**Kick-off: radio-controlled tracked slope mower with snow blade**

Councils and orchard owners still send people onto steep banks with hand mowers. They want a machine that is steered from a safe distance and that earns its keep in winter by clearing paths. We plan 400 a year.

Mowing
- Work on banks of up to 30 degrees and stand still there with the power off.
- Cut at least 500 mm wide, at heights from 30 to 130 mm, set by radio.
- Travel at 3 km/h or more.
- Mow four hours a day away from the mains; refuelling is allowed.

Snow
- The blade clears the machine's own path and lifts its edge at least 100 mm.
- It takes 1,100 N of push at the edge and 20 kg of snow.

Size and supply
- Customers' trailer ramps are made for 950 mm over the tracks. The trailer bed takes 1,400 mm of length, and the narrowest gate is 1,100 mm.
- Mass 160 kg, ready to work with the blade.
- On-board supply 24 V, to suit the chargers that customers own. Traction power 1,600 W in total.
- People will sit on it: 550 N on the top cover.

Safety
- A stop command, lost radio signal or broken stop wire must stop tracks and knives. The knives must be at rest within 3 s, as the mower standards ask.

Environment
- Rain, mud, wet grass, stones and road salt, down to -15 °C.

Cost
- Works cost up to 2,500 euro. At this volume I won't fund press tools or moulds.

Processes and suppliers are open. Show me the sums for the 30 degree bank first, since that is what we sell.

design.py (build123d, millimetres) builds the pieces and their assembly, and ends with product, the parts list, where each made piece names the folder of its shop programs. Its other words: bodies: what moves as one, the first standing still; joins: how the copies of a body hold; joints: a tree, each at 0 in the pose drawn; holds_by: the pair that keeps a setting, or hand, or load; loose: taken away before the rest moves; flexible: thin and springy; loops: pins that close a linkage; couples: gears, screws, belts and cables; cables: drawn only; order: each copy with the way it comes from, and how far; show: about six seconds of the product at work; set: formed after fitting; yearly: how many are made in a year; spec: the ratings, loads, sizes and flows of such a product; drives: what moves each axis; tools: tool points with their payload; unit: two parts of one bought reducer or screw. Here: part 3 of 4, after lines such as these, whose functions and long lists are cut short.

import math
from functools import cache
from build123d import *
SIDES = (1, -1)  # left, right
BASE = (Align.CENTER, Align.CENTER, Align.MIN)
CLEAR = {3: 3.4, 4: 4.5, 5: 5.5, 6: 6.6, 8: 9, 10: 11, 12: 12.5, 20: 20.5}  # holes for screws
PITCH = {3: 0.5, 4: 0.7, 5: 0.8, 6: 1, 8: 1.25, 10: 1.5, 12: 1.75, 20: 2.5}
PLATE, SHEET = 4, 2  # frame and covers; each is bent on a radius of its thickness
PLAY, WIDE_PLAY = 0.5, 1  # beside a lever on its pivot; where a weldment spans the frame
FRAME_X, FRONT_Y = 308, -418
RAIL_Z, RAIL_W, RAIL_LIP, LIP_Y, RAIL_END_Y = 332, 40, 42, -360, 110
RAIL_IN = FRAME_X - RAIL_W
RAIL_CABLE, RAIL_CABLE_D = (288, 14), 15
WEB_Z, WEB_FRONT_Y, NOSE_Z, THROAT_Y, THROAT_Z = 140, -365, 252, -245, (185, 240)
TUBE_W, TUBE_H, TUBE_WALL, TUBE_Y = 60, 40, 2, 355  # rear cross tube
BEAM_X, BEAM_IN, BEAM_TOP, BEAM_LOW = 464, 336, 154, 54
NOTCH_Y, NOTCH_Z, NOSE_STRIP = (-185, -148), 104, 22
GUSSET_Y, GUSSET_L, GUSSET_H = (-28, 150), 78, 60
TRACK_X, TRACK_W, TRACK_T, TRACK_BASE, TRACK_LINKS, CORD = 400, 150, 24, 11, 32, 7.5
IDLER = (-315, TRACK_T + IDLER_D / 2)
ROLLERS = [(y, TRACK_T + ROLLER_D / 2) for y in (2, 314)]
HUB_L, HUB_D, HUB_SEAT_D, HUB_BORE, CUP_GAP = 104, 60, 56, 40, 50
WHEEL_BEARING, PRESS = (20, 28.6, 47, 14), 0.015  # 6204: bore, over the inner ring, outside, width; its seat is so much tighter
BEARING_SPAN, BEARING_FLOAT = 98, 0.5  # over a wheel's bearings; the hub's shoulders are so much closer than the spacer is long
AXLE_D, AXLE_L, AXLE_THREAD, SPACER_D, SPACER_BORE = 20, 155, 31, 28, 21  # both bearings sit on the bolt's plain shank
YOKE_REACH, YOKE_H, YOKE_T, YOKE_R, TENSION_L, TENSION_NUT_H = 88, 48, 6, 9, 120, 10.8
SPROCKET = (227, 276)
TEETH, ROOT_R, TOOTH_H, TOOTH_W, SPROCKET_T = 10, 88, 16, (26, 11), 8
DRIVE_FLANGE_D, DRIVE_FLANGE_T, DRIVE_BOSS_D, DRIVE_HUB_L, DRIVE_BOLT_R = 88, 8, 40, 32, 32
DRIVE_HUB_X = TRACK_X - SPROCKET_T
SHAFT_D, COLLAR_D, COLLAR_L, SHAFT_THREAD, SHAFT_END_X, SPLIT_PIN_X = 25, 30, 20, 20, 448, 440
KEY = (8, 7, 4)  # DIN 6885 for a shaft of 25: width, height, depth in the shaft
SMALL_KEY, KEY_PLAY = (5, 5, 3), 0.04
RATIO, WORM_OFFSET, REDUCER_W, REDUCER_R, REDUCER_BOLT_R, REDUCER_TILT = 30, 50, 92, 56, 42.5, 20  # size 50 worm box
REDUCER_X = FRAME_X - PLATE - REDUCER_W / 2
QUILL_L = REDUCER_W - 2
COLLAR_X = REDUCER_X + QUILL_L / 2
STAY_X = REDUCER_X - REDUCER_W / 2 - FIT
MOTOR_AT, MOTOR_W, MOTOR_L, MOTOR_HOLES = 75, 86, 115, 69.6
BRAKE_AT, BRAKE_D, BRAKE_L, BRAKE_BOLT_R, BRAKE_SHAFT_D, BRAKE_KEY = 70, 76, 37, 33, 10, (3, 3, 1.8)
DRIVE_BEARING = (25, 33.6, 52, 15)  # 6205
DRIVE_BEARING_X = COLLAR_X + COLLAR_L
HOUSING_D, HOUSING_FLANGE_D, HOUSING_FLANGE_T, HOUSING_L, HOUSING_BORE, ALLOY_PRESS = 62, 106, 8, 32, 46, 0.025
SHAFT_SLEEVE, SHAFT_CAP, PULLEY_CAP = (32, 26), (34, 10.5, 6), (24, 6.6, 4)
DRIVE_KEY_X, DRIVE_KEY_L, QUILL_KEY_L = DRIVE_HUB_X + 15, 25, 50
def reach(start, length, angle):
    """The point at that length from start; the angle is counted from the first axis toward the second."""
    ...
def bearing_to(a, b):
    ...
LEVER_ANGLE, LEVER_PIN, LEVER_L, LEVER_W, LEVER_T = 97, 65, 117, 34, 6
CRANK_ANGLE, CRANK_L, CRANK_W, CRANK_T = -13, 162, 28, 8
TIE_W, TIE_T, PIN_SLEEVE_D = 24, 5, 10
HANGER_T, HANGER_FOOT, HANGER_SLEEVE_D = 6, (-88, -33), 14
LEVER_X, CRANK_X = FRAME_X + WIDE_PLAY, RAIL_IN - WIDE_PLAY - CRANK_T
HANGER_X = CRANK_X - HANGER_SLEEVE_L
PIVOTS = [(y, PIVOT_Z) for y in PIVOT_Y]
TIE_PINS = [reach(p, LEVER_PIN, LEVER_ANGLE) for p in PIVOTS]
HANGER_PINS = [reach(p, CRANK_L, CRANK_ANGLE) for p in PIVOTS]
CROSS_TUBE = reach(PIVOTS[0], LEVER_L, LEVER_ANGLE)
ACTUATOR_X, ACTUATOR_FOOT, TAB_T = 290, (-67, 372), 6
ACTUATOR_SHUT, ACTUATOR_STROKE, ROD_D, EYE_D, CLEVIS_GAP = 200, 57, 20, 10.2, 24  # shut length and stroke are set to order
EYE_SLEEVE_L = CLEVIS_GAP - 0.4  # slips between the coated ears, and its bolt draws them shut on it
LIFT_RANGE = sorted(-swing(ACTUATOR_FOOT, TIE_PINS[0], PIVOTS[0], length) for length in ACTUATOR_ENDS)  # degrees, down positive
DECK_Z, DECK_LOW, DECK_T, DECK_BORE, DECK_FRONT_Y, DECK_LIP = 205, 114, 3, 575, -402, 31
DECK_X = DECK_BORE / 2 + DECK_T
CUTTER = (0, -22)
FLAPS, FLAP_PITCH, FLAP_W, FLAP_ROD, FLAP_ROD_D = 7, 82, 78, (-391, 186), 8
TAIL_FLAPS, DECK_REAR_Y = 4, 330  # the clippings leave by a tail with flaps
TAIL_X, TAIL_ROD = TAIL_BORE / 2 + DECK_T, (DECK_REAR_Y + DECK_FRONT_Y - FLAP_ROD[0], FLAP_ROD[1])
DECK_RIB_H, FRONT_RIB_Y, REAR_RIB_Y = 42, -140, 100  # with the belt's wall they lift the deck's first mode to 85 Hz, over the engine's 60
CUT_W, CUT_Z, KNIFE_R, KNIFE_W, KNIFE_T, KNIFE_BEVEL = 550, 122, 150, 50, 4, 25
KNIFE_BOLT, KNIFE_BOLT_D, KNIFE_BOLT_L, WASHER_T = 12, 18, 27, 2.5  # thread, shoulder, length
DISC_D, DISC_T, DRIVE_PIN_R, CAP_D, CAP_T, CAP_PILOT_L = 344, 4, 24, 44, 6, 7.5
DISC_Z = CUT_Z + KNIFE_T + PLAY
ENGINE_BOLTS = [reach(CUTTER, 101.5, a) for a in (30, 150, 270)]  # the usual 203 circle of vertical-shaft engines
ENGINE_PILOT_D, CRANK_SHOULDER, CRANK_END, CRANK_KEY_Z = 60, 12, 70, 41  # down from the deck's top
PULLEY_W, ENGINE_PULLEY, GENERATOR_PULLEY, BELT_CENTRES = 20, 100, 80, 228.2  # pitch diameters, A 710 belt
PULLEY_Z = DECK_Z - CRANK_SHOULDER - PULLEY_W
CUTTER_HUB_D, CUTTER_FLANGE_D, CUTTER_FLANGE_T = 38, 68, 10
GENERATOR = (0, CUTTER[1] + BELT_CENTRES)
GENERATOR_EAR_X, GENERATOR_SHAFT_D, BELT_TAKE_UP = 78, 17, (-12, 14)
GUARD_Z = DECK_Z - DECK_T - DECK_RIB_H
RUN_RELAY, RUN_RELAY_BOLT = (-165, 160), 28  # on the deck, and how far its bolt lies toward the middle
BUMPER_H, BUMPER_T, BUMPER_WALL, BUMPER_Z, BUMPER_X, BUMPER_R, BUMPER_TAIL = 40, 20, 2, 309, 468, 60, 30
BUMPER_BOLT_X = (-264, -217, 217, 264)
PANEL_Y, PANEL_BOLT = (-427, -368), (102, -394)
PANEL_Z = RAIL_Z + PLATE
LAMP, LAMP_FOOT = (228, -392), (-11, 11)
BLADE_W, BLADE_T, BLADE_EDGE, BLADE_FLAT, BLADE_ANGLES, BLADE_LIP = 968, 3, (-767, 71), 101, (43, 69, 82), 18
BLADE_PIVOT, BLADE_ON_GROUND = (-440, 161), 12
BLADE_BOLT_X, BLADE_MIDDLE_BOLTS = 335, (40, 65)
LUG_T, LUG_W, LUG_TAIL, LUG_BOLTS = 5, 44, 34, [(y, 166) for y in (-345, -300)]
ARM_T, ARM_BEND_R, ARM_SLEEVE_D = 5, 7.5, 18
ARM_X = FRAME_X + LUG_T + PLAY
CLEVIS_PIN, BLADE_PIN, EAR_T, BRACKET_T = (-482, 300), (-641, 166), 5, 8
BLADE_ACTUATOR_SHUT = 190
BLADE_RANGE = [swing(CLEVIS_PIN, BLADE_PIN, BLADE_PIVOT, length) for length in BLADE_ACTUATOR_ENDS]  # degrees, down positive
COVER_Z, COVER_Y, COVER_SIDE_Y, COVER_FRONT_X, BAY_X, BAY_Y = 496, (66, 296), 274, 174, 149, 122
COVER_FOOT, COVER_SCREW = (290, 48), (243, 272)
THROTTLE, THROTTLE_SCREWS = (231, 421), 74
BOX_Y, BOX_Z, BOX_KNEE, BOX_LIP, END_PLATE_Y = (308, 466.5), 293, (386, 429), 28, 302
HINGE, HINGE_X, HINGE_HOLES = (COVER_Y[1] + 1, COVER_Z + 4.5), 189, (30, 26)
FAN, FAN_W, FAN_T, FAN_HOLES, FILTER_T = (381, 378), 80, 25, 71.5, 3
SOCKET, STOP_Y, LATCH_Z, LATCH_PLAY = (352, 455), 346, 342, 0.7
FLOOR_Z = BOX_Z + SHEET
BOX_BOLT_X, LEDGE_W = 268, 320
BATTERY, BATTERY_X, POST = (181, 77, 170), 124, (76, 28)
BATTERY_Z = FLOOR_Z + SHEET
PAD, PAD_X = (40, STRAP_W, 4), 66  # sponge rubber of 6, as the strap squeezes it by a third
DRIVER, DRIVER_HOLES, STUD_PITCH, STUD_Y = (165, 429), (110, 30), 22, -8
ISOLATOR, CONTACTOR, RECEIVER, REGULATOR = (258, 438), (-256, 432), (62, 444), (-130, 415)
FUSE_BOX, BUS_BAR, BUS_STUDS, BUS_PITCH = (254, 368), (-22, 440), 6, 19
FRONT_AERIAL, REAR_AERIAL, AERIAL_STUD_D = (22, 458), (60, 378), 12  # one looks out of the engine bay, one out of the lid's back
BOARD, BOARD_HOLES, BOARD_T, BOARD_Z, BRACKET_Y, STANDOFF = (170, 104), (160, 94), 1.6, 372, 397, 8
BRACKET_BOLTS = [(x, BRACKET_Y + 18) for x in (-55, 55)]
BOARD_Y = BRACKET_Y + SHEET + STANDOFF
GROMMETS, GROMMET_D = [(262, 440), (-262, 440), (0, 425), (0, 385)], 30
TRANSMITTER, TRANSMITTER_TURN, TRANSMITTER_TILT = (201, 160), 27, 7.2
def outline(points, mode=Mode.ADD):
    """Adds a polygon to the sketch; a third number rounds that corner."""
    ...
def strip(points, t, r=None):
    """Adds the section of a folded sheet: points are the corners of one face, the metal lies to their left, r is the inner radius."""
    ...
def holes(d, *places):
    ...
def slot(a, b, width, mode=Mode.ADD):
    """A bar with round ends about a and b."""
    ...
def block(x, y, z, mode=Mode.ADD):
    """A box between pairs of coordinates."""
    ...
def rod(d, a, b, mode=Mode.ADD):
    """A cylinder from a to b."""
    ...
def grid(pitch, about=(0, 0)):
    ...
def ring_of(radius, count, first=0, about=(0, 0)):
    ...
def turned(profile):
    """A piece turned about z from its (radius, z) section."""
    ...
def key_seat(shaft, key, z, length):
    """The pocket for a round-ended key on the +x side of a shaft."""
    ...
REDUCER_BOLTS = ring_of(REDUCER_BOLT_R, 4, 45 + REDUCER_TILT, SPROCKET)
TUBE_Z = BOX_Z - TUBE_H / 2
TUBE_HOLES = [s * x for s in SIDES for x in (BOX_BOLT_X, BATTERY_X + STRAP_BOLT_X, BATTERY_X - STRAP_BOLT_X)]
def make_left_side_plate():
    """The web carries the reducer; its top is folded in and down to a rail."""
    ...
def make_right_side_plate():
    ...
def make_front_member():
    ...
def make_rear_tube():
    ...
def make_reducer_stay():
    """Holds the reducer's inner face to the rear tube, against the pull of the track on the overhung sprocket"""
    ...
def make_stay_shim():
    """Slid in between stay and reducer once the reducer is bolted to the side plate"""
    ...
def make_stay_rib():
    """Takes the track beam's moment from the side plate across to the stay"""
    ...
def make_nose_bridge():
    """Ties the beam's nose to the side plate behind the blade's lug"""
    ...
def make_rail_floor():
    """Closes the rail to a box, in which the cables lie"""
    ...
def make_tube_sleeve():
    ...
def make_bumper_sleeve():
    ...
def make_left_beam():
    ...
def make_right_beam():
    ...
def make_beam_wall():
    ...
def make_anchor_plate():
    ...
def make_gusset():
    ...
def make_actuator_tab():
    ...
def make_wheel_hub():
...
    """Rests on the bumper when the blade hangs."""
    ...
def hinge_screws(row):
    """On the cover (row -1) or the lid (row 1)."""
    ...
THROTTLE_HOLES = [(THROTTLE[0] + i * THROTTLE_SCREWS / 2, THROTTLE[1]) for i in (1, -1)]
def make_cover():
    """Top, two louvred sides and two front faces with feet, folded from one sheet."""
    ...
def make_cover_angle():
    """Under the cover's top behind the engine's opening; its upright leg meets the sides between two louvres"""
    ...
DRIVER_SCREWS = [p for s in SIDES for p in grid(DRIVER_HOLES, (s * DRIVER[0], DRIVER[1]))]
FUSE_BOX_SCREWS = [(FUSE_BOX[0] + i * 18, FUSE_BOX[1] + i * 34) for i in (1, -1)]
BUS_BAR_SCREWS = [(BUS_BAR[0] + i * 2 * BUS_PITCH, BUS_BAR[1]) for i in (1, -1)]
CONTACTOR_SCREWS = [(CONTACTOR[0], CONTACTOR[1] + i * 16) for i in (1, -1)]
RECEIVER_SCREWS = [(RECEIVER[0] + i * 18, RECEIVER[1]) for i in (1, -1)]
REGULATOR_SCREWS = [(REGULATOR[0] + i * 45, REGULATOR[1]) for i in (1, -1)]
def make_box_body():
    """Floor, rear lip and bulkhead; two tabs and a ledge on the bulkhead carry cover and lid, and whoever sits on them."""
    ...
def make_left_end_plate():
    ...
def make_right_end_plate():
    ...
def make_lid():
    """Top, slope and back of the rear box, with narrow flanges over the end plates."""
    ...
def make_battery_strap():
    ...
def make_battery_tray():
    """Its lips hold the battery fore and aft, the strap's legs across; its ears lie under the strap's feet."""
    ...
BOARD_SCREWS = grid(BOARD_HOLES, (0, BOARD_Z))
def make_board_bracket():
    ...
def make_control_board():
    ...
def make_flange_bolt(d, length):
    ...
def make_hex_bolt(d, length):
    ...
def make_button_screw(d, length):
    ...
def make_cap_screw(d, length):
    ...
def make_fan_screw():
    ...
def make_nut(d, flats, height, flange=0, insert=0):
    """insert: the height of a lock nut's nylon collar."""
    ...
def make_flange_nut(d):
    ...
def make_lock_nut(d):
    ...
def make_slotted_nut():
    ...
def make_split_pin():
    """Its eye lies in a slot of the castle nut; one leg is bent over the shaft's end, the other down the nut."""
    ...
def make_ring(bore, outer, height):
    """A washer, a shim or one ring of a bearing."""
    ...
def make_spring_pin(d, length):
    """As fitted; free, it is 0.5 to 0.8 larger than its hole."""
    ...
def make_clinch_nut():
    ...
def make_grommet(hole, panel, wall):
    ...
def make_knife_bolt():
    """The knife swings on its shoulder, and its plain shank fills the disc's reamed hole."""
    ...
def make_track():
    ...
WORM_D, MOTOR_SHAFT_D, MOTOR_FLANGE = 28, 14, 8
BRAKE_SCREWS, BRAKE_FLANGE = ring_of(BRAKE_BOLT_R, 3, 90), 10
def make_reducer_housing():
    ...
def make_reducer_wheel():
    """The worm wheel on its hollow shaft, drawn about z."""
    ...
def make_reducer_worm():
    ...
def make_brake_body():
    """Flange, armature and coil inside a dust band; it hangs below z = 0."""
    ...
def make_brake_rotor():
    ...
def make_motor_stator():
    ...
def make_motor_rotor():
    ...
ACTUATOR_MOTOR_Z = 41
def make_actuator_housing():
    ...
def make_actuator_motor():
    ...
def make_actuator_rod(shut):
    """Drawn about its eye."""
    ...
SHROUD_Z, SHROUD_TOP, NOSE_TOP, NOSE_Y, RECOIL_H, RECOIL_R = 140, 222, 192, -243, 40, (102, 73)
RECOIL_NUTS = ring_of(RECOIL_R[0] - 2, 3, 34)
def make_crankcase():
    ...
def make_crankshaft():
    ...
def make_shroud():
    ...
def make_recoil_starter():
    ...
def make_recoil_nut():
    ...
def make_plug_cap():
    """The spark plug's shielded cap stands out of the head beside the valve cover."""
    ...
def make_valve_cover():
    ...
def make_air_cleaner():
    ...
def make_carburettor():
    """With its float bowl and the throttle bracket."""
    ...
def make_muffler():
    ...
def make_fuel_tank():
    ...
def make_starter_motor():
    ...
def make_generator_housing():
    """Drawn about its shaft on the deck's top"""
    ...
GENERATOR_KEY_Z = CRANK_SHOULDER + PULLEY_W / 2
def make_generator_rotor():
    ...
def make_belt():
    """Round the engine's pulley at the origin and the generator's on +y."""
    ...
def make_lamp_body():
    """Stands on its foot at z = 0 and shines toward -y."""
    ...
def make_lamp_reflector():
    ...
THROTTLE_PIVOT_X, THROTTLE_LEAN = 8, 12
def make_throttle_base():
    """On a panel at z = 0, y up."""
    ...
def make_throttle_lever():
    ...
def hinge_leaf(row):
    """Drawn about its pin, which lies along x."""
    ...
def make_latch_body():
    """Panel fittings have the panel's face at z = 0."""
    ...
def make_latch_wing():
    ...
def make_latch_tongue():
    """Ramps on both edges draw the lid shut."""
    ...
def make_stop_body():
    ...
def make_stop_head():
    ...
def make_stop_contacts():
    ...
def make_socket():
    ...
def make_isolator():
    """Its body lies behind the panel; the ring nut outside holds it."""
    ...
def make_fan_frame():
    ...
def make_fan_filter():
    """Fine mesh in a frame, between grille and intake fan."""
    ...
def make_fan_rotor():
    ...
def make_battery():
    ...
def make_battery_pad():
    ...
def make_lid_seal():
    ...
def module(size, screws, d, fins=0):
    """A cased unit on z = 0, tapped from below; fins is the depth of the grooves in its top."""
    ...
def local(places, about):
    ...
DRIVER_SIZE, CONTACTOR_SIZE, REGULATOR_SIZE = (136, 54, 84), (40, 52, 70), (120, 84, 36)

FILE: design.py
FUSE_BOX_SIZE, BUS_BAR_SIZE, RUN_RELAY_SIZE = (60, 100, 28), (BUS_STUDS * BUS_PITCH, 22, 18), (32, 32, 36)

FUSE_BOX_HOLES = [(x, -z) for x, z in local(FUSE_BOX_SCREWS, FUSE_BOX)]


def make_motor_driver():
    with BuildPart() as driver:
        add(module(DRIVER_SIZE, grid(DRIVER_HOLES), 5))
        with Locations(*[(0, DRIVER_SIZE[1] / 2, z) for z in range(20, 80, 9)]):
            Box(DRIVER_SIZE[0], 16, 5, mode=Mode.SUBTRACT)
        with Locations((0, STUD_Y, DRIVER_SIZE[2])):  # two supply studs and three for the phases
            with GridLocations(STUD_PITCH, 0, 5, 1):
                Cylinder(5, 8, align=BASE)
    return driver.part


def make_contactor():
    with BuildPart() as contactor:
        add(module(CONTACTOR_SIZE, local(CONTACTOR_SCREWS, CONTACTOR), 5))
        for y in (13, -13):
            rod(10, (0, y, CONTACTOR_SIZE[2]), (0, y, CONTACTOR_SIZE[2] + 14))
    return contactor.part


def make_receiver():
    return module((52, 30, 17), local(RECEIVER_SCREWS, RECEIVER), 4)


def make_aerial():
    return turned([(0, -12), (AERIAL_STUD_D / 2, -12), (AERIAL_STUD_D / 2, 0), (15, 0), (13, 16, 6), (0, 16)])


def make_fuse_box():
    """Four bolt-in fuses under an insulating cover; the leads enter through the cover."""
    return module(FUSE_BOX_SIZE, FUSE_BOX_HOLES, 5)


def make_bus_bar():
    with BuildPart() as bar:
        add(module(BUS_BAR_SIZE, local(BUS_BAR_SCREWS, BUS_BAR), 5))
        with Locations((0, 0, BUS_BAR_SIZE[2])):
            with GridLocations(BUS_PITCH, 0, BUS_STUDS, 1):
                Cylinder(3, 14, align=BASE)
    return bar.part


def make_run_relay():
    with BuildPart() as relay:
        add(module(RUN_RELAY_SIZE, (), 0))
        with BuildSketch():
            slot((0, 0), (RUN_RELAY_BOLT, 0), 16)
            holes(CLEAR[6], (RUN_RELAY_BOLT, 0))
        extrude(amount=2)
    return relay.part


def make_regulator():
    """Its fins stand upright, in the air that the engine draws through the louvres."""
    return module(REGULATOR_SIZE, local(REGULATOR_SCREWS, REGULATOR), 5, fins=16)


# ---------------------------------------------------------------- transmitter: its face is at z = 0
HANDSET_DEPTH, GUARD_RAIL_R = 108, 7


def handset_plan(grow):
    outline([(-102 - grow, -58 - grow, 24 + grow), (102 + grow, -58 - grow, 24 + grow), (96 + grow, 60 + grow, 34 + grow), (-96 - grow, 60 + grow, 34 + grow)])


@cache
def make_transmitter_case():
    with BuildPart() as case:
        for z, grow in ((0, 0), (-14, 0), (-18, -3), (-HANDSET_DEPTH, -11)):
            with BuildSketch(Plane.XY.offset(z)):
                handset_plan(grow)
        loft(ruled=True)
        fillet(case.edges().group_by(Axis.Z)[0], 6)
        with BuildSketch():
            handset_plan(-4)
        extrude(amount=-4, mode=Mode.SUBTRACT)
        block((-110, -72), (-24, 24), (-HANDSET_DEPTH, -52), Mode.SUBTRACT)  # recess for the stop button
    return case.part


@cache
def make_transmitter_rail():
    half = [(45, -59, 8, 60), (108, -68, 50, 26), (113, 8, 55, 200), (103, 66, 46, 34), (45, 66, 9, 60)]  # corners and their radii
    corners = half + [(-x, y, z, r) for x, y, z, r in half[::-1]]
    with BuildPart() as rail:
        with BuildLine() as line:
            FilletPolyline((0, *half[0][1:3]), *[c[:3] for c in corners], (-1, *half[0][1:3]), radius=[c[3] for c in corners])
        with BuildSketch(Plane.YZ):
            with Locations(half[0][1:3]):
                Circle(GUARD_RAIL_R)
        sweep(path=line.wire())
        block((-22, 22), (-57.5, -54), (0, 8))
        block((-22, 22), (56, 63), (0, 8))
    return rail.part


def make_transmitter_face():
    with BuildPart() as face:
        with BuildSketch(Plane.XY.offset(-4)):
            handset_plan(-4)
        extrude(amount=3)
        for x in (-54, 54):  # sticks
            rod(50, (x, -16, -1), (x, -16, 2))
            block((x - 16, x + 16), (-25, -7), (2, 8))
        for x in (-13, 13):
            rod(17, (x, 14, -1), (x, 14, 14))
        for x in (-66, -42, -19, 5, 30, 54, 70):  # toggles
            rod(10, (x, 38, -1), (x, 38, 4))
            rod(4, (x, 38, 4), (x, 41, 17))
        rod(7, (0, -3, -1), (0, -3, 2))  # pilot lamp
        for p in grid((168, 76), (0, -4)):  # screws
            rod(6, (*p, -1), (*p, 1))
    return face.part


def make_transmitter_knob():
    return turned([(0, 0), (5, 0), (5, 14, 1.5), (0, 14)])


def make_transmitter_button():
    return turned([(0, 0), (9, 0), (9, 4, 1), (6, 4), (6, 6, 1), (0, 6)])


def make_transmitter_stop():
    return turned([(0, 0), (9, 0), (9, 9), (16, 9), (16, 21, 5), (0, 21)])


def make_transmitter_strap():
    with BuildPart() as strap:
        with BuildSketch(Plane.XZ.offset(36)):
            strip([(60, -HANDSET_DEPTH), (60, -HANDSET_DEPTH - 40), (150, -HANDSET_DEPTH - 75), (150, -HANDSET_DEPTH - 125), (20, -HANDSET_DEPTH - 90), (20, -HANDSET_DEPTH)], 1.5, 16)
        extrude(amount=-38)
    return strap.part


# ---------------------------------------------------------------- places
X, Y, Z = (1, 0, 0), (0, 1, 0), (0, 0, 1)
FORWARD, DOWN = (0, -1, 0), (0, 0, -1)
STATIONS = [(s, p) for s in SIDES for p in (IDLER, *ROLLERS)]
ACTUATORS = [(s * ACTUATOR_X, ACTUATOR_FOOT, TIE_PINS[0]) for s in SIDES] + [(0, CLEVIS_PIN, BLADE_PIN)]
FLAP_X = [(k - (FLAPS - 1) / 2) * FLAP_PITCH for k in range(FLAPS)]
TAIL_FLAP_X = [(k - (TAIL_FLAPS - 1) / 2) * FLAP_PITCH for k in range(TAIL_FLAPS)]
TENSION_NUTS = [IDLER[0] + YOKE_REACH + YOKE_T, NOTCH_Y[1] - 2 * TENSION_NUT_H, NOTCH_Y[1] - TENSION_NUT_H]  # on the yoke; lock nut and tension nut, both in the notch
WORM_WAY = (0, *reach((0, 0), 1, 90 + REDUCER_TILT))


def at(point, way=Z, x=None):
    """A piece stands on point with its z along way."""
    return Plane(point, x_dir=x or (Z if abs(way[0]) == 1 else X), z_dir=way).location


def outward(s, x, place, up=Z):
    return at((s * x, *place), (s, 0, 0), up)


def inward(s, x, place):
    return at((s * x, *place), (-s, 0, 0))


def flat(s, x, t, place=(0, 0)):
    """An upright plate of thickness t whose inner face is at x, on either side."""
    return Pos(x if s > 0 else -x - t, *place)


def gearmotor(s):
    return Pos(s * REDUCER_X, *SPROCKET) * Rot(REDUCER_TILT, 0, 0)


def aimed(x, start, foot, pin):
    return Pos(x, *start) * Rot(bearing_to(foot, pin) - 180, 0, 0)


if __name__ == "__main__":
    (hub, idler_cup, roller_cup, bearing_spacer, axle_spacer, yoke, beam_wall, anchor, gusset, tab, shaft, housing, shaft_sleeve, sprocket_hub, sprocket, track) = (
        make_wheel_hub(), make_idler_cup(), make_roller_cup(), make_bearing_spacer(), make_axle_spacer(), make_yoke(), make_beam_wall(), make_anchor_plate(), make_gusset(),
        make_actuator_tab(), make_drive_shaft(), make_bearing_housing(), make_shaft_sleeve(), make_sprocket_hub(), make_sprocket(), make_track())
    flap, hanger, knife, tie_sleeve, eye_sleeve, pivot_sleeve = make_flap(), make_hanger(), make_knife(), make_tie_sleeve(), make_eye_sleeve(), make_pivot_sleeve()
    engine, generator = Pos(*CUTTER, DECK_Z), Pos(*GENERATOR, DECK_Z)
    throttle = at((THROTTLE[0], COVER_Y[0], THROTTLE[1]), FORWARD)
    latch, stop = at((0, BOX_Y[1] + SHEET, LATCH_Z), Y, DOWN), Pos(0, STOP_Y, COVER_Z)
    batteries = [Pos(s * BATTERY_X, TUBE_Y, BATTERY_Z) * Rot(0, 0, 90 - 90 * s) for s in SIDES]
    lying = Rot(0, 0, TRANSMITTER_TURN) * Rot(90 - TRANSMITTER_TILT, 0, 0)
    handset = Pos(*TRANSMITTER, COVER_Z - (lying * make_transmitter_rail()).bounding_box().min.Z) * lying
    under_deck, wheel_end, tie_x = DECK_Z - DECK_T, BEARING_SPAN / 2, CRANK_X - TIE_T - 2 * PLAY
    arm_end, stay_x = ARM_X + ARM_T + PLAY, STAY_X - PLATE
    brakes = [gearmotor(s) * Pos(0, WORM_OFFSET, -BRAKE_AT) for s in SIDES]
    rams, ram_motor = [aimed(x, foot, foot, pin) for x, foot, pin in ACTUATORS], at((0, -44, ACTUATOR_MOTOR_Z), FORWARD)
    aerials = [at((FRONT_AERIAL[0], BOX_Y[0], FRONT_AERIAL[1]), FORWARD), at((REAR_AERIAL[0], BOX_Y[1] + SHEET, REAR_AERIAL[1]), Y)]
    fans = [inward(1, FRAME_X - SHEET, FAN), inward(-1, FRAME_X - SHEET - FILTER_T - FAN_T, FAN) * Rot(180, 0, 0)]  # the right one blows in, the left one out

    assembly = Compound(children=[
        Pos() * make_left_side_plate(),  # Left side plate-1
        Pos() * make_right_side_plate(),  # Right side plate-1
        Pos() * make_front_member(),  # Front member-1
        Pos(0, TUBE_Y, TUBE_Z) * make_rear_tube(),  # Rear tube-1
        *[Pos(x, TUBE_Y, BOX_Z - TUBE_H) * make_tube_sleeve() for x in TUBE_HOLES],  # Tube sleeve
        Pos() * make_left_beam(),  # Left beam-1
        Pos() * make_right_beam(),  # Right beam-1
        *[flat(s, BEAM_IN, PLATE) * beam_wall for s in SIDES],  # Beam wall
        *[Pos(s * TRACK_X, NOTCH_Y[1], 0) * anchor for s in SIDES],  # Anchor plate
        *[Pos(s * FRAME_X, y, BEAM_TOP) * Rot(0, 0, 90 - 90 * s) * gusset for s in SIDES for y in GUSSET_Y],  # Gusset
        *[Pos(s * ACTUATOR_X, *ACTUATOR_FOOT) * tab for s in SIDES],  # Actuator tab
        *[flat(s, stay_x, PLATE) * make_reducer_stay() for s in SIDES],  # Reducer stay
        *[Pos(0, SPROCKET[0], 0) * Rot(0, 0, 90 - 90 * s) * make_stay_rib() for s in SIDES],  # Stay rib
        *[flat(s, FRAME_X, BEAM_IN - FRAME_X, (0, WEB_Z)) * make_nose_bridge() for s in SIDES],  # Nose bridge
        *[flat(s, RAIL_IN + PLATE, RAIL_W - 2 * PLATE, (0, RAIL_Z - RAIL_LIP)) * make_rail_floor() for s in SIDES],  # Rail floor
        *[at((s * COVER_FOOT[0], COVER_FOOT[1], RAIL_Z - PLATE), DOWN) * make_nut(6, 11, 5) for s in SIDES],  # Weld nut
        *[inward(s, FRAME_X - PLATE, p) * make_nut(8, 14, 6.5) for s in SIDES for p in LUG_BOLTS],  # Lug nut

        *[outward(s, TRACK_X, p) * hub for s, p in STATIONS],  # Wheel hub
        *[outward(i, i * s * TRACK_X + CUP_GAP / 2, IDLER) * idler_cup for s in SIDES for i in SIDES],  # Idler cup
        *[outward(i, i * s * TRACK_X + CUP_GAP / 2, p) * roller_cup for s in SIDES for p in ROLLERS for i in SIDES],  # Roller cup
        *[inward(i, i * s * TRACK_X + wheel_end, p) * make_ring(*WHEEL_BEARING[:2], WHEEL_BEARING[3]) for s, p in STATIONS for i in SIDES],  # Wheel bearing inner
        *[inward(i, i * s * TRACK_X + wheel_end, p) * make_ring(WHEEL_BEARING[1] + 0.1, *WHEEL_BEARING[2:]) for s, p in STATIONS for i in SIDES],  # Wheel bearing outer
        *[outward(s, TRACK_X - wheel_end + WHEEL_BEARING[3], p) * bearing_spacer for s, p in STATIONS],  # Bearing spacer
        *[outward(i, i * s * TRACK_X + wheel_end, p) * axle_spacer for s in SIDES for p in ROLLERS for i in SIDES],  # Axle spacer
        *[outward(i, i * s * TRACK_X + wheel_end, IDLER) * make_idler_spacer() for s in SIDES for i in SIDES],  # Idler spacer
        *[outward(s, BEAM_X, p) * make_hex_bolt(AXLE_D, AXLE_L) for s, p in STATIONS],  # Axle bolt
        *[inward(s, BEAM_IN, p) * make_lock_nut(AXLE_D) for s, p in STATIONS],  # Axle nut
        *[Pos(s * TRACK_X, *IDLER) * yoke for s in SIDES],  # Yoke
        *[at((s * TRACK_X, IDLER[0] + YOKE_REACH, IDLER[1]), FORWARD) * make_hex_bolt(12, TENSION_L) for s in SIDES],  # Tension screw
        *[at((s * TRACK_X, y, IDLER[1]), Y) * make_nut(12, 18, TENSION_NUT_H) for s in SIDES for y in TENSION_NUTS],  # Tension nut
        *[Pos(s * TRACK_X, 0, 0) * track for s in SIDES],  # Track

        *[gearmotor(s) * make_reducer_housing() for s in SIDES],  # Reducer housing
        *[outward(s, REDUCER_X, SPROCKET) * make_reducer_wheel() for s in SIDES],  # Reducer wheel
        *[gearmotor(s) * Pos(0, WORM_OFFSET, 0) * make_reducer_worm() for s in SIDES],  # Reducer worm
        *[gearmotor(s) * Pos(0, WORM_OFFSET, MOTOR_AT) * make_motor_stator() for s in SIDES],  # Motor stator
        *[gearmotor(s) * Pos(0, WORM_OFFSET, MOTOR_AT) * make_motor_rotor() for s in SIDES],  # Motor rotor
        *[gearmotor(s) * Pos(*p, MOTOR_AT + MOTOR_FLANGE) * make_cap_screw(6, 20) for s in SIDES for p in grid((MOTOR_HOLES, MOTOR_HOLES), (0, WORM_OFFSET))],  # Motor screw
        *[place * make_brake_body() for place in brakes],  # Brake body
        *[place * make_brake_rotor() for place in brakes],  # Brake rotor
        *[place * at((*p, -BRAKE_L), DOWN) * make_cap_screw(4, 45) for place in brakes for p in BRAKE_SCREWS],  # Brake screw
        *[outward(s, FRAME_X, SPROCKET, WORM_WAY) * housing for s in SIDES],  # Bearing housing
        *[outward(s, FRAME_X + HOUSING_FLANGE_T, p) * make_flange_bolt(8, 25) for s in SIDES for p in REDUCER_BOLTS],  # Reducer bolt
        *[outward(s, STAY_X, SPROCKET, WORM_WAY) * make_stay_shim() for s in SIDES],  # Stay shim
        *[inward(s, stay_x, p) * make_flange_bolt(8, 16) for s in SIDES for p in REDUCER_BOLTS],  # Stay bolt
        *[outward(s, 0, SPROCKET) * shaft for s in SIDES],  # Drive shaft
        *[outward(s, 0, SPROCKET) * key_seat(SHAFT_D, KEY, REDUCER_X, QUILL_KEY_L) for s in SIDES],  # Reducer key
        *[outward(s, 0, SPROCKET) * key_seat(SHAFT_D, KEY, DRIVE_KEY_X, DRIVE_KEY_L) for s in SIDES],  # Sprocket key
        *[inward(s, COLLAR_X - QUILL_L, SPROCKET) * make_shaft_cap() for s in SIDES],  # Shaft cap
        *[inward(s, COLLAR_X - QUILL_L - SHAFT_CAP[2], SPROCKET) * make_flange_bolt(10, 25) for s in SIDES],  # Shaft bolt
        *[outward(s, DRIVE_BEARING_X, SPROCKET) * make_ring(*DRIVE_BEARING[:2], DRIVE_BEARING[3]) for s in SIDES],  # Drive bearing inner
        *[outward(s, DRIVE_BEARING_X, SPROCKET) * make_ring(DRIVE_BEARING[1] + 0.1, *DRIVE_BEARING[2:]) for s in SIDES],  # Drive bearing outer
        *[outward(s, DRIVE_BEARING_X + DRIVE_BEARING[3], SPROCKET) * shaft_sleeve for s in SIDES],  # Shaft sleeve
        *[outward(s, DRIVE_HUB_X, SPROCKET) * sprocket_hub for s in SIDES],  # Sprocket hub
        *[outward(s, TRACK_X, SPROCKET) * sprocket for s in SIDES],  # Sprocket
        *[inward(s, TRACK_X - SPROCKET_T / 2, p) * make_flange_bolt(8, 16) for s in SIDES for p in ring_of(DRIVE_BOLT_R, 5, 90, SPROCKET)],  # Sprocket bolt
        *[outward(s, DRIVE_HUB_X + DRIVE_HUB_L, SPROCKET) * make_ring(21, 37, 3) for s in SIDES],  # Sprocket washer
        *[outward(s, DRIVE_HUB_X + DRIVE_HUB_L + 3, SPROCKET) * make_slotted_nut() for s in SIDES],  # Slotted nut
        *[outward(s, SPLIT_PIN_X, SPROCKET) * make_split_pin() for s in SIDES],  # Split pin

        Pos(0, *CROSS_TUBE) * make_cross_tube(),  # Cross tube-1
        *[flat(s, LEVER_X, LEVER_T, PIVOTS[0]) * make_outer_lever() for s in SIDES],  # Outer lever
        *[flat(s, CRANK_X, CRANK_T, PIVOTS[0]) * make_front_crank() for s in SIDES],  # Front crank
        *[flat(s, CRANK_X, CRANK_T, PIVOTS[1]) * make_rear_crank() for s in SIDES],  # Rear crank
        *[outward(s, CRANK_X + CRANK_T, p) * pivot_sleeve for p in PIVOTS for s in SIDES],  # Pivot sleeve
        *[outward(s, LEVER_X, PIVOTS[1]) * make_ring(13, 24, WASHER_T) for s in SIDES],  # Pivot washer
        *[outward(s, LEVER_X + t, p) * make_hex_bolt(12, 75) for p, t in zip(PIVOTS, (LEVER_T, WASHER_T)) for s in SIDES],  # Pivot bolt
        *[inward(s, CRANK_X, p) * make_lock_nut(12) for p in PIVOTS for s in SIDES],  # Pivot nut
        *[flat(s, tie_x + PLAY, TIE_T, TIE_PINS[0]) * make_tie_bar() for s in SIDES],  # Tie bar
        *[outward(s, tie_x, p) * tie_sleeve for p in TIE_PINS for s in SIDES],  # Tie sleeve
        *[outward(s, CRANK_X + CRANK_T, TIE_PINS[0]) * make_rod_sleeve() for s in SIDES],  # Rod sleeve
        *[outward(s, LEVER_X + LEVER_T, TIE_PINS[0]) * make_flange_bolt(6, 70) for s in SIDES],  # Rod bolt
        *[outward(s, CRANK_X + CRANK_T, TIE_PINS[1]) * make_flange_bolt(6, 25) for s in SIDES],  # Tie bolt
        *[inward(s, tie_x, p) * make_flange_nut(6) for p in TIE_PINS for s in SIDES],  # Tie nut
        *[outward(s, HANGER_X, p) * make_hanger_sleeve() for p in HANGER_PINS for s in SIDES],  # Hanger sleeve
        *[inward(s, HANGER_X, p) * make_flange_bolt(8, 16) for p in HANGER_PINS for s in SIDES],  # Hanger bolt
        *[place * make_actuator_housing() for place in rams[:2]],  # Actuator housing
        *[place * ram_motor * make_actuator_motor() for place in rams[:2]],  # Actuator motor
        *[aimed(x, pin, foot, pin) * make_actuator_rod(ACTUATOR_SHUT) for x, foot, pin in ACTUATORS[:2]],  # Actuator rod
        rams[2] * make_actuator_housing(),  # Blade actuator housing-1
        rams[2] * ram_motor * make_actuator_motor(),  # Blade actuator motor-1
        aimed(0, BLADE_PIN, CLEVIS_PIN, BLADE_PIN) * make_actuator_rod(BLADE_ACTUATOR_SHUT),  # Blade actuator rod-1
        *[outward(1, x - EYE_SLEEVE_L / 2, p) * eye_sleeve for x, p in [a[:2] for a in ACTUATORS] + [(0, BLADE_PIN)]],  # Eye sleeve
        *[inward(s, ACTUATOR_X - EYE_SLEEVE_L / 2, ACTUATOR_FOOT) * make_flange_bolt(6, 35) for s in SIDES],  # Foot bolt
        *[outward(s, ACTUATOR_X + EYE_SLEEVE_L / 2, ACTUATOR_FOOT) * make_flange_nut(6) for s in SIDES],  # Foot nut

        Pos() * make_deck_top(),  # Deck top-1
        Pos() * make_left_skirt(),  # Left skirt-1
        Pos() * make_right_skirt(),  # Right skirt-1
        at((0, FRONT_RIB_Y - DECK_T / 2, under_deck), DOWN) * make_front_rib(),  # Front rib-1
        Pos(0, REAR_RIB_Y, DECK_Z) * make_rear_rib(),  # Rear rib-1
        Pos() * make_left_belt_wall(),  # Left belt wall-1
        Pos() * make_right_belt_wall(),  # Right belt wall-1
        *[flat(s, HANGER_X + WIDE_PLAY, HANGER_T, p) * hanger for p in HANGER_PINS for s in SIDES],  # Hanger
        outward(1, 0, FLAP_ROD) * make_flap_rod(),  # Flap rod-1
        outward(1, 0, TAIL_ROD) * make_tail_rod(),  # Tail rod-1
        *[outward(s, x, p) * make_button_screw(5, 12) for x, p in ((DECK_X, FLAP_ROD), (TAIL_X, TAIL_ROD)) for s in SIDES],  # Flap rod screw
        *[place * flap for place in [Pos(x, *FLAP_ROD) for x in FLAP_X] + [Pos(x, *TAIL_ROD) * Rot(0, 0, 180) for x in TAIL_FLAP_X]],  # Flap
        engine * make_crankcase(),  # Engine crankcase-1
        engine * make_crankshaft(),  # Engine crankshaft-1
        engine * make_shroud(),  # Engine shroud-1
        engine * Pos(0, 0, SHROUD_TOP) * make_recoil_starter(),  # Engine recoil starter-1
        engine * make_valve_cover(),  # Engine valve cover-1
        *[engine * Pos(*p, SHROUD_TOP + 4) * make_recoil_nut() for p in RECOIL_NUTS],  # Engine recoil nut
        engine * make_plug_cap(),  # Engine plug cap-1
        engine * make_air_cleaner(),  # Engine air cleaner-1
        engine * make_carburettor(),  # Engine carburettor-1
        engine * make_muffler(),  # Engine muffler-1
        engine * make_fuel_tank(),  # Engine fuel tank-1
        engine * Pos(-126, -20, SHROUD_Z - 84) * make_starter_motor(),  # Engine starter motor-1
        *[at((*p, under_deck), DOWN) * make_flange_bolt(8, 20) for p in ENGINE_BOLTS],  # Engine bolt
        Pos(*RUN_RELAY, DECK_Z) * make_run_relay(),  # Run relay-1
        at((*RELAY_BOLT, under_deck), DOWN) * make_flange_bolt(6, 16),  # Relay bolt-1
        Pos(*RELAY_BOLT, DECK_Z + 2) * make_flange_nut(6),  # Relay nut-1
        generator * make_generator_housing(),  # Generator housing-1
        generator * make_generator_rotor(),  # Generator rotor-1
        *[at((s * GENERATOR_EAR_X, GENERATOR[1], under_deck), DOWN) * make_flange_bolt(8, 20) for s in SIDES],  # Generator bolt
        engine * key_seat(SHAFT_D, KEY, -CRANK_KEY_Z, QUILL_KEY_L),  # Crankshaft key-1
        generator * key_seat(GENERATOR_SHAFT_D, SMALL_KEY, -GENERATOR_KEY_Z, 16),  # Generator key-1
        Pos(*CUTTER, PULLEY_Z) * make_engine_pulley(),  # Engine pulley-1
        Pos(*GENERATOR, PULLEY_Z) * make_generator_pulley(),  # Generator pulley-1
        at((*GENERATOR, PULLEY_Z), DOWN) * make_pulley_cap(),  # Pulley cap-1
        at((*GENERATOR, PULLEY_Z - PULLEY_CAP[2]), DOWN) * make_flange_bolt(6, 20),  # Pulley bolt-1
        Pos(*CUTTER, PULLEY_Z + PULLEY_W / 2) * make_belt(),  # Belt-1
        Pos() * make_belt_guard(),  # Belt guard-1
        *[at((*p, GUARD_Z - SHEET), DOWN) * make_flange_bolt(6, 12) for p in GUARD_BOLTS],  # Guard bolt
        *[Pos(*p, GUARD_Z + DECK_T) * make_nut(6, 11, 5) for p in GUARD_BOLTS],  # Guard nut
        Pos(*CUTTER, DISC_Z + DISC_T) * make_cutter_hub(),  # Cutter hub-1
        *[Pos(*CUTTER, DISC_Z) * Pos(*p) * make_spring_pin(8, DISC_T + CUTTER_FLANGE_T) for p in DRIVE_PINS],  # Drive pin
        Pos(*CUTTER, DISC_Z) * make_cutter_disc(),  # Cutter disc-1
        Pos(*CUTTER, DISC_Z - CAP_T) * make_cutter_cap(),  # Cutter cap-1
        at((*CUTTER, DISC_Z - CAP_T), DOWN) * make_hex_bolt(10, 45),  # Cutter bolt-1
        *[Pos(*CUTTER, CUT_Z) * Rot(0, 0, a) * Pos(KNIFE_R, 0) * knife for a in (0, 180)],  # Knife

        *[Pos(*CUTTER) * at((*p, CUT_Z), DOWN) * make_knife_bolt() for p in KNIFE_PIVOTS],  # Knife bolt
        *[Pos(*CUTTER) * Pos(*p, DISC_Z + DISC_T) * make_ring(13, 24, WASHER_T) for p in KNIFE_PIVOTS],  # Knife washer
        *[Pos(*CUTTER) * Pos(*p, DISC_Z + DISC_T + WASHER_T) * make_nut(KNIFE_BOLT, 18, 9.5, insert=2.5) for p in KNIFE_PIVOTS],  # Knife nut

        Pos() * make_bumper(),  # Bumper-1
        *[at((x, FRONT_Y, BUMPER_Z), FORWARD) * make_bumper_sleeve() for x in BUMPER_BOLT_X],  # Bumper sleeve
        *[at((x, FRONT_Y - BUMPER_T, BUMPER_Z), FORWARD) * make_flange_bolt(8, 35) for x in BUMPER_BOLT_X],  # Bumper bolt
        *[at((x, FRONT_Y + PLATE, BUMPER_Z), Y) * make_flange_nut(8) for x in BUMPER_BOLT_X],  # Bumper nut
        Pos() * make_lamp_panel(),  # Lamp panel-1
        *[Pos(s * PANEL_BOLT[0], PANEL_BOLT[1], PANEL_Z + SHEET) * make_flange_bolt(8, 20) for s in SIDES],  # Panel bolt
        *[at((s * PANEL_BOLT[0], PANEL_BOLT[1], RAIL_Z - PLATE), DOWN) * make_flange_nut(8) for s in SIDES],  # Panel nut
        *[Pos(s * LAMP[0], LAMP[1], RAIL_Z) * make_lamp_body() for s in SIDES],  # Lamp body
        *[Pos(s * LAMP[0], LAMP[1], RAIL_Z) * make_lamp_reflector() for s in SIDES],  # Lamp reflector
        *[at((s * LAMP[0] + dx, LAMP[1], RAIL_Z - PLATE), DOWN) * make_flange_bolt(8, 16) for s in SIDES for dx in LAMP_FOOT],  # Lamp bolt

        Pos() * make_snow_blade(),  # Snow blade-1
        Pos() * make_left_push_arm(),  # Left push arm-1
        Pos() * make_right_push_arm(),  # Right push arm-1
        *[blade_plane(k, along, x=x).location * make_flange_bolt(8, 20) for k, along, x in ARM_BOLTS],  # Blade bolt
        *[blade_plane(k, along, BLADE_T + ARM_T, x).location * Rot(180, 0, 0) * make_flange_nut(8) for k, along, x in ARM_BOLTS],  # Blade nut
        blade_plane(1, 0, BLADE_T + BRACKET_T).location * make_bracket_base(),  # Bracket base-1
        *[flat(s, CLEVIS_GAP / 2, EAR_T) * make_bracket_ear() for s in SIDES],  # Bracket ear
        *[blade_plane(1, along).location * make_flange_bolt(8, 16) for along in BLADE_MIDDLE_BOLTS],  # Bracket bolt
        Pos() * make_clevis_plate(),  # Clevis plate-1
        *[flat(s, CLEVIS_GAP / 2, EAR_T) * make_clevis_ear() for s in SIDES],  # Clevis ear
        *[outward(1, CLEVIS_GAP / 2 + EAR_T, p) * make_flange_bolt(6, 45) for p in (CLEVIS_PIN, BLADE_PIN)],  # Clevis bolt
        *[outward(-1, CLEVIS_GAP / 2 + EAR_T, p) * make_flange_nut(6) for p in (CLEVIS_PIN, BLADE_PIN)],  # Clevis nut
        *[flat(s, FRAME_X, LUG_T) * make_blade_lug() for s in SIDES],  # Blade lug
        *[outward(s, FRAME_X + LUG_T, p) * make_flange_bolt(8, 16) for s in SIDES for p in LUG_BOLTS],  # Lug bolt
        *[outward(s, FRAME_X + LUG_T, BLADE_PIVOT) * make_arm_sleeve() for s in SIDES],  # Arm sleeve
        *[outward(s, arm_end, BLADE_PIVOT) * make_flange_bolt(10, 25) for s in SIDES],  # Arm bolt
        *[inward(s, FRAME_X, BLADE_PIVOT) * make_lock_nut(10) for s in SIDES],  # Arm nut

        Pos() * make_cover(),  # Cover-1
        Pos() * make_cover_angle(),  # Cover angle-1
        *[Pos(s * COVER_FOOT[0], COVER_FOOT[1], RAIL_Z + SHEET) * make_flange_bolt(6, 12) for s in SIDES],  # Cover foot bolt
        *[Pos(s * COVER_SCREW[0], COVER_SCREW[1], COVER_Z) * make_flange_bolt(6, 12) for s in SIDES],  # Cover top bolt
        *[at((s * COVER_SCREW[0], COVER_SCREW[1], COVER_Z - 2 * SHEET), DOWN) * make_clinch_nut() for s in SIDES],  # Clinch nut
        throttle * make_throttle_base(),  # Throttle base-1
        throttle * Pos(THROTTLE_PIVOT_X, 0) * Rot(0, 0, THROTTLE_LEAN) * make_throttle_lever(),  # Throttle lever-1
        *[at((x, COVER_Y[0] - 3, z), FORWARD) * make_button_screw(6, 16) for x, z in THROTTLE_HOLES],  # Throttle screw
        *[at((x, COVER_Y[0] + SHEET, z), Y) * make_flange_nut(6) for x, z in THROTTLE_HOLES],  # Throttle nut
        Pos() * make_box_body(),  # Box body-1
        flat(1, FRAME_X - SHEET, SHEET) * make_left_end_plate(),  # Left end plate-1
        flat(-1, FRAME_X - SHEET, SHEET) * make_right_end_plate(),  # Right end plate-1
        *[Pos(s * BOX_BOLT_X, TUBE_Y, FLOOR_Z) * make_flange_bolt(8, 55) for s in SIDES],  # Box bolt
        *[Pos(x, TUBE_Y, BATTERY_Z + SHEET) * make_flange_bolt(8, 60) for x in TUBE_HOLES if abs(x) < BOX_BOLT_X],  # Strap bolt
        *[at((x, TUBE_Y, BOX_Z - TUBE_H), DOWN) * make_flange_nut(8) for x in TUBE_HOLES],  # Box nut
        Pos() * make_lid(),  # Lid-1
        Pos(0, BOX_Y[0] + SHEET, COVER_Z - SHEET) * make_lid_seal(),  # Lid seal-1
        *[place * make_aerial() for place in aerials],  # Aerial
        *[place * Pos(0, 0, -SHEET - 4) * make_nut(AERIAL_STUD_D, 17, 4) for place in aerials],  # Aerial nut
        *[Pos(s * HINGE_X, *HINGE) * hinge_leaf(-1) for s in SIDES],  # Hinge fixed leaf
        *[Pos(s * HINGE_X, *HINGE) * hinge_leaf(1) for s in SIDES],  # Hinge lid leaf
        *[at((*p, COVER_Z - SHEET), DOWN) * make_button_screw(5, 8) for p in hinge_screws(-1) + hinge_screws(1)],  # Hinge screw
        latch * make_latch_body(),  # Latch body-1
        latch * make_latch_wing(),  # Latch wing-1
        latch * make_latch_tongue(),  # Latch tongue-1
        latch * Pos(0, 0, -SHEET - 5) * make_nut(19, 22, 5),  # Latch nut-1
        stop * make_stop_body(),  # Stop button body-1
        stop * make_stop_head(),  # Stop button head-1
        stop * Pos(0, 0, -SHEET - 6) * make_ring(22, 29, 6),  # Stop button nut-1
        stop * make_stop_contacts(),  # Stop button contacts-1
        outward(1, FRAME_X, SOCKET) * make_socket(),  # Charging socket-1
        inward(1, FRAME_X - SHEET, SOCKET) * make_nut(20, 24, 5),  # Socket nut-1
        *[place * make_fan_frame() for place in fans],  # Fan frame
        *[place * make_fan_rotor() for place in fans],  # Fan rotor
        inward(-1, FRAME_X - SHEET, FAN) * make_fan_filter(),  # Fan filter-1
        *[outward(s, FRAME_X, p) * make_fan_screw() for s in SIDES for p in grid((FAN_HOLES, FAN_HOLES), FAN)],  # Fan screw
        *[at((x, BOX_Y[0], z), FORWARD) * make_grommet(GROMMET_D, SHEET, 3) for x, z in GROMMETS],  # Grommet
        *[Pos(s * RAIL_CABLE[0], RAIL_CABLE[1], RAIL_Z) * make_grommet(RAIL_CABLE_D, PLATE, 2) for s in SIDES],  # Rail grommet

        *[place * make_battery() for place in batteries],  # Battery
        *[Pos(s * BATTERY_X, TUBE_Y, FLOOR_Z) * make_battery_tray() for s in SIDES],  # Battery tray
        *[Pos(s * BATTERY_X, TUBE_Y, BATTERY_Z) * make_battery_strap() for s in SIDES],  # Battery strap
        *[Pos(s * BATTERY_X + i * PAD_X, TUBE_Y, BATTERY_Z + BATTERY[2]) * make_battery_pad() for s in SIDES for i in SIDES],  # Battery pad
        at((FUSE_BOX[0], BOX_Y[0] + SHEET, FUSE_BOX[1]), Y) * make_fuse_box(),  # Main fuse-1
        *[at((x, BOX_Y[0], z), FORWARD) * make_flange_bolt(5, 10) for x, z in FUSE_BOX_SCREWS],  # Fuse box bolt
        Pos(*BUS_BAR, FLOOR_Z) * make_bus_bar(),  # Bus bar-1
        *[place * Pos(POST[0], s * POST[1], BATTERY[2] + 2) * make_flange_bolt(5, 10) for place in batteries for s in SIDES],  # Terminal bolt
        at((*ISOLATOR, BOX_Z), DOWN) * make_isolator(),  # Isolator-1
        at((*ISOLATOR, BOX_Z), DOWN) * make_nut(22, 27, 6),  # Isolator nut-1
        Pos(*CONTACTOR, FLOOR_Z) * make_contactor(),  # Contactor-1
        *[Pos(s * DRIVER[0], DRIVER[1], FLOOR_Z) * make_motor_driver() for s in SIDES],  # Motor driver
        *[at((*p, BOX_Z), DOWN) * make_flange_bolt(5, 10) for p in DRIVER_SCREWS + CONTACTOR_SCREWS + BUS_BAR_SCREWS],  # Floor bolt
        Pos(*RECEIVER, FLOOR_Z) * make_receiver(),  # Receiver-1
        *[at((*p, BOX_Z), DOWN) * make_button_screw(4, 10) for p in RECEIVER_SCREWS],  # Receiver screw
        at((REGULATOR[0], BOX_Y[0], REGULATOR[1]), FORWARD) * make_regulator(),  # Regulator-1
        *[at((x, BOX_Y[0] + SHEET, z), Y) * make_button_screw(5, 10) for x, z in REGULATOR_SCREWS],  # Regulator bolt
        Pos() * make_board_bracket(),  # Board bracket-1
        *[at((*p, BOX_Z), DOWN) * make_flange_bolt(5, 12) for p in BRACKET_BOLTS],  # Board bracket bolt
        *[Pos(*p, FLOOR_Z + SHEET) * make_flange_nut(5) for p in BRACKET_BOLTS],  # Board bracket nut
        *[at((x, BRACKET_Y + SHEET, z), Y) * make_nut(3, 5.5, STANDOFF) for x, z in BOARD_SCREWS],  # Standoff
        at((0, BOARD_Y, BOARD_Z), Y, (-1, 0, 0)) * make_control_board(),  # Control board-1
        *[at((x, y, z), way) * make_button_screw(3, 5) for y, way in ((BRACKET_Y, FORWARD), (BOARD_Y + BOARD_T, Y)) for x, z in BOARD_SCREWS],  # Board screw

        handset * make_transmitter_case(),  # Transmitter case-1
        handset * make_transmitter_rail(),  # Transmitter rail-1
        handset * make_transmitter_face(),  # Transmitter face-1
        *[handset * Pos(*p) * make_transmitter_knob() for p in ((-54, -16, 8), (54, -16, 8))],  # Transmitter stick
        *[handset * Pos(*p) * make_transmitter_button() for p in ((0, -24, -1), (-13, 14, 14), (13, 14, 14))],  # Transmitter button
        handset * outward(-1, 72, (0, -78)) * make_transmitter_stop(),  # Transmitter stop-1
        handset * make_transmitter_strap(),  # Transmitter strap-1
    ])


# ---------------------------------------------------------------- product
BLUE, GREY, YELLOW_ZINC, ZINC, BLACK = "#1c30b8 paint", "#30333b paint", "#c9a94e metal", "zinc steel", "black plastic"
STEEL, STRONG_STEEL, SHEET_STEEL, BAR, BRONZE = "mild steel S235", "structural steel S355", "steel DC01", "free-cutting steel 11SMnPb30", "phosphor bronze"
ENGINE = "four-stroke petrol motor, vertical-shaft engine 224 cc, 4.5 kW, shaft 25 x 70, with 24 V electric start"
REDUCER = "worm gearbox size 50, 30:1, hollow shaft 25, registers 62, second worm end 10 with brake flange, with bearings and oil seals"
BRAKE = "spring-applied brake 2 N m, released by 24 V 12 W, bore 10, 76 x 37, with dust band"
MOTOR = "brushless motor 24 V 800 W, 3000 rpm, 86 flange, with Hall sensors"
ACTUATOR = "electric linear actuator 24 V, 1500 N, 6 mm/s, stroke 57, 200 between the eyes when shut, with end switches"
BLADE_ACTUATOR = "electric linear actuator 24 V, 3000 N, 3 mm/s, stroke 57, 190 between the eyes when shut, with end switches"
DYNAMO = "permanent-magnet generator 28 V 1500 W, three-phase, shaft 17"
HANDSET = "radio transmitter 2.4 GHz, two sticks, range 200 m, with neck strap"
STOP = "emergency stop button 22 mm, 40 mm head, twist release, 2 NC, on a yellow disc"
LATCH, WORK_LAMP, FAN_NAME = "quarter-turn wing latch 19 mm with stop and detent", "LED work lamp 24 V 24 W", "axial fan 80 x 80 x 25, 24 V 2.4 W, 64 m3/h"
TORQUE_HINGE, THROTTLE_CONTROL = "torque hinge 56 x 44, 3 N m, opens 110 degrees", "throttle control with friction lever and Bowden cable"
CHARGE_SOCKET, MAIN_SWITCH = "charging socket 24 V 10 A with dust flap", "battery isolator switch 24 V, two poles, 200 A and 20 A"
AERIAL = "low aerial 2.4 GHz, 30 x 16, on an M12 stud, with coaxial lead"


def thread(d, a, b, male=False, pitch=None):
    return {"male": male, "d": d, "pitch": pitch or PITCH[d], "from": list(a), "to": list(b)}


def tapped(d, places, depth, z=0):
    return [thread(d, (*p, z), (*p, z + depth)) for p in places]


def made(material, finish, *names):
    return {name: {"folder": name.lower().replace(" ", "_"), "material": material, "finish": finish} for name in names}


def unit(name, material, finish, grams, threads=()):
    return {"bought": name, "material": material, "finish": finish, "grams": grams, **({"threads": list(threads)} if threads else {})}


def stock(name, *pieces):
    return {piece: {"bought": name} for piece in pieces}


def flange_bolts(d, length, *names):
    entry = unit(f"hex flange bolt M{d} x {length}, class 8.8, zinc plated, DIN 6921", "steel, class 8.8", YELLOW_ZINC, round(0.0062 * d * d * (length + 2.9 * d), 1),
                 [thread(d, (0, 0, -max(PITCH[d], length - 2 * d - 10)), (0, 0, -length), male=True)])
    return dict.fromkeys(names, entry)


def flange_nuts(d, *names):
    return dict.fromkeys(names, unit(f"serrated hex flange nut M{d}, class 8, zinc plated, DIN 6923", "steel, class 8", YELLOW_ZINC, round(0.015 * d ** 3, 1), tapped(d, [(0, 0)], d)))


def weld_nuts(d, height, finish, *names):
    return dict.fromkeys(names, unit(f"hexagon weld nut M{d}, DIN 929", "mild steel", finish, round(0.013 * d ** 3, 1), tapped(d, [(0, 0)], height)))


def copies(name, *numbers):
    return [f"{name}-{n}" for n in numbers]


def each(name, count, first=1):
    return copies(name, *range(first, first + count))


def of(n, *names):
    return [f"{name}-{n}" for name in names]


def put(names, way=None, travel=60, **more):
    return {"put": [names] if isinstance(names, str) else names, **({"from": list(way), "travel": travel} if way else {}), **more}


def group(name, steps, way=None, travel=60, **more):
    return [{"group": name, "steps": steps}, put("@" + name, way, travel, **more)]


def hinge(name, on, place, axis=X, span=None, moves=None, **more):
    return {"name": name, "type": "hinge", "on": on, "moves": moves or name, "at": list(place), "axis": list(axis), **({"range": list(span)} if span else {}), **more}


def swung(point, about, angle):
    return reach(about, math.dist(point, about), bearing_to(about, point) + angle)


def stroke(foot, pin, pivot, angles):
    """How far an actuator's rod goes in and out from the place where it is drawn."""
    return sorted(round(math.dist(foot, swung(pin, pivot, a)) - math.dist(foot, pin), 1) for a in angles)


HANDS = [(1, 1, "left"), (2, -1, "right")]  # number of the copy, side, name
WHEELS = [(3 * (n - 1) + k + 1, s, f"{side} {name}", place) for n, s, side in HANDS for k, (name, place) in enumerate(zip(("idler", "middle wheel", "rear wheel"), (IDLER, *ROLLERS)))]
RAMS = ["left deck actuator", "right deck actuator", "blade actuator"]
RAM_PARTS = [of(n, f"{name} housing", f"{name} motor", f"{name} rod") for n, name in ((1, "Actuator"), (2, "Actuator"), (1, "Blade actuator"))]
STROKES = 2 * [stroke(ACTUATOR_FOOT, TIE_PINS[0], PIVOTS[0], [-a for a in LIFT_RANGE])] + [stroke(CLEVIS_PIN, BLADE_PIN, BLADE_PIVOT, BLADE_RANGE)]
ENGINE_PARTS = of(1, *[f"Engine {part}" for part in ("crankcase", "shroud", "recoil starter", "valve cover", "plug cap", "air cleaner", "carburettor", "muffler", "fuel tank", "starter motor")])
ENGINE_PARTS += each("Engine recoil nut", len(RECOIL_NUTS))
BELT_WALLS = of(1, "Left belt wall", "Right belt wall")
HANDSET_PARTS = of(1, *[f"Transmitter {part}" for part in ("case", "rail", "face", "stop", "strap")]) + each("Transmitter stick", 2) + each("Transmitter button", 3)


def sideways(s):
    return (s, 0, 0)


def cups(w):
    side, k = divmod(w - 1, 3)
    return each("Idler cup", 2, 2 * side + 1) if k == 0 else each("Roller cup", 2, 4 * side + 2 * k - 1)


def spacers(w):
    return [c.replace("Idler cup", "Idler spacer").replace("Roller cup", "Axle spacer") for c in cups(w)]


def lift_pins(n):
    return of(n, "Pivot sleeve", "Pivot bolt", "Pivot nut", "Tie sleeve", "Tie nut", "Hanger sleeve", "Hanger bolt")


def frame_steps():
    steps = [put("Left side plate-1"), put("Front member-1", FORWARD), put("Rear tube-1", Y), put(each("Tube sleeve", 6), Z), put("Right side plate-1", sideways(-1))]
    for n, s, side in HANDS:
        steps += group(f"{side} beam", [put(f"{side.title()} beam-1"), put(f"Anchor plate-{n}", DOWN, 120), put(f"Beam wall-{n}", DOWN, 120)], sideways(s))
        steps += [put(each("Gusset", 2, 2 * n - 1), sideways(s), 100), put(f"Actuator tab-{n}", Z), put(of(n, "Nose bridge", "Rail floor", "Weld nut"), DOWN, 45),
                  put(each("Lug nut", 2, 2 * n - 1), sideways(-s), 15), put(f"Reducer stay-{n}", FORWARD, 80), put(f"Stay rib-{n}", FORWARD, 40)]
    return steps


def running_gear_steps():
    steps = []
    for n, s, side in HANDS:
        steps += [put(f"Blade lug-{n}", FORWARD, 200), put(each("Lug bolt", 2, 2 * n - 1), sideways(s), 30)]
    for w, s, name, place in WHEELS:
        n = 1 + (s < 0)
        steps.append({"group": name, "steps": [put(f"Wheel hub-{w}"), put(cups(w)[0], X), put(cups(w)[1], sideways(-1)), put(of(2 * w - 1, "Wheel bearing inner", "Wheel bearing outer"), X, 20),
                                               put(f"Bearing spacer-{w}", sideways(-1), 110), put(of(2 * w, "Wheel bearing inner", "Wheel bearing outer"), sideways(-1), 20),
                                               put(spacers(w)[0], X, 20), put(spacers(w)[1], sideways(-1), 20)]})
        if place == IDLER:
            steps += group(f"{side} tensioner {w}", [put(f"Yoke-{n}"), put(f"Tension screw-{n}", FORWARD, 110), *[put(nut, Y, 110) for nut in each("Tension nut", 3, 3 * n - 2)]], FORWARD, 260)
        steps += [put("@" + name, DOWN, 150), put(f"Axle bolt-{w}", sideways(s), 170), put(f"Axle nut-{w}", sideways(-s), 35)]
    for n, s, side in HANDS:
        under = [-c for c in WORM_WAY]
        gearmotor_steps = [put(of(n, "Reducer housing", "Reducer wheel", "Reducer worm")), put(of(n, "Motor stator", "Motor rotor"), WORM_WAY, 40), put(each("Motor screw", 4, 4 * n - 3), WORM_WAY, 130),
                           put(of(n, "Brake body", "Brake rotor"), under, 30), put(each("Brake screw", 3, 3 * n - 2), under, 50)]
        steps += group(f"{side} gearmotor", gearmotor_steps, path=[[0, -25, 0], [0, 0, 180]])
        # The housing's pilot enters the reducer before any bolt, so that the shaft's three bearings stand in line
        steps += [put(f"Bearing housing-{n}", sideways(s), 20), put(each("Reducer bolt", 4, 4 * n - 3), sideways(s), 40)]
        steps += [put(f"Stay shim-{n}", path=[[0, -25, 0], [0, 0, 180]]), put(each("Stay bolt", 4, 4 * n - 3), sideways(-s), 25)]
        steps += group(f"{side} shaft", [put(f"Drive shaft-{n}"), put(f"Reducer key-{n}", Z, 15)], sideways(s), 135)
        steps += [put(f"Shaft cap-{n}", sideways(-s), 30), put(f"Shaft bolt-{n}", sideways(-s), 35), put(of(n, "Drive bearing inner", "Drive bearing outer"), sideways(s), 130), put(f"Shaft sleeve-{n}", sideways(s), 115), put(f"Sprocket key-{n}", Z, 15)]
        steps += group(f"{side} sprocket", [put(f"Sprocket hub-{n}"), put(f"Sprocket-{n}", sideways(-s), 20), put(each("Sprocket bolt", 5, 5 * n - 4), sideways(-s), 25)], sideways(s), 70)
        steps += [put(f"Sprocket washer-{n}", sideways(s), 30), put(f"Slotted nut-{n}", sideways(s), 30), put(f"Split pin-{n}", Z, 40), put(f"Track-{n}", in_place="wound")]
    return steps
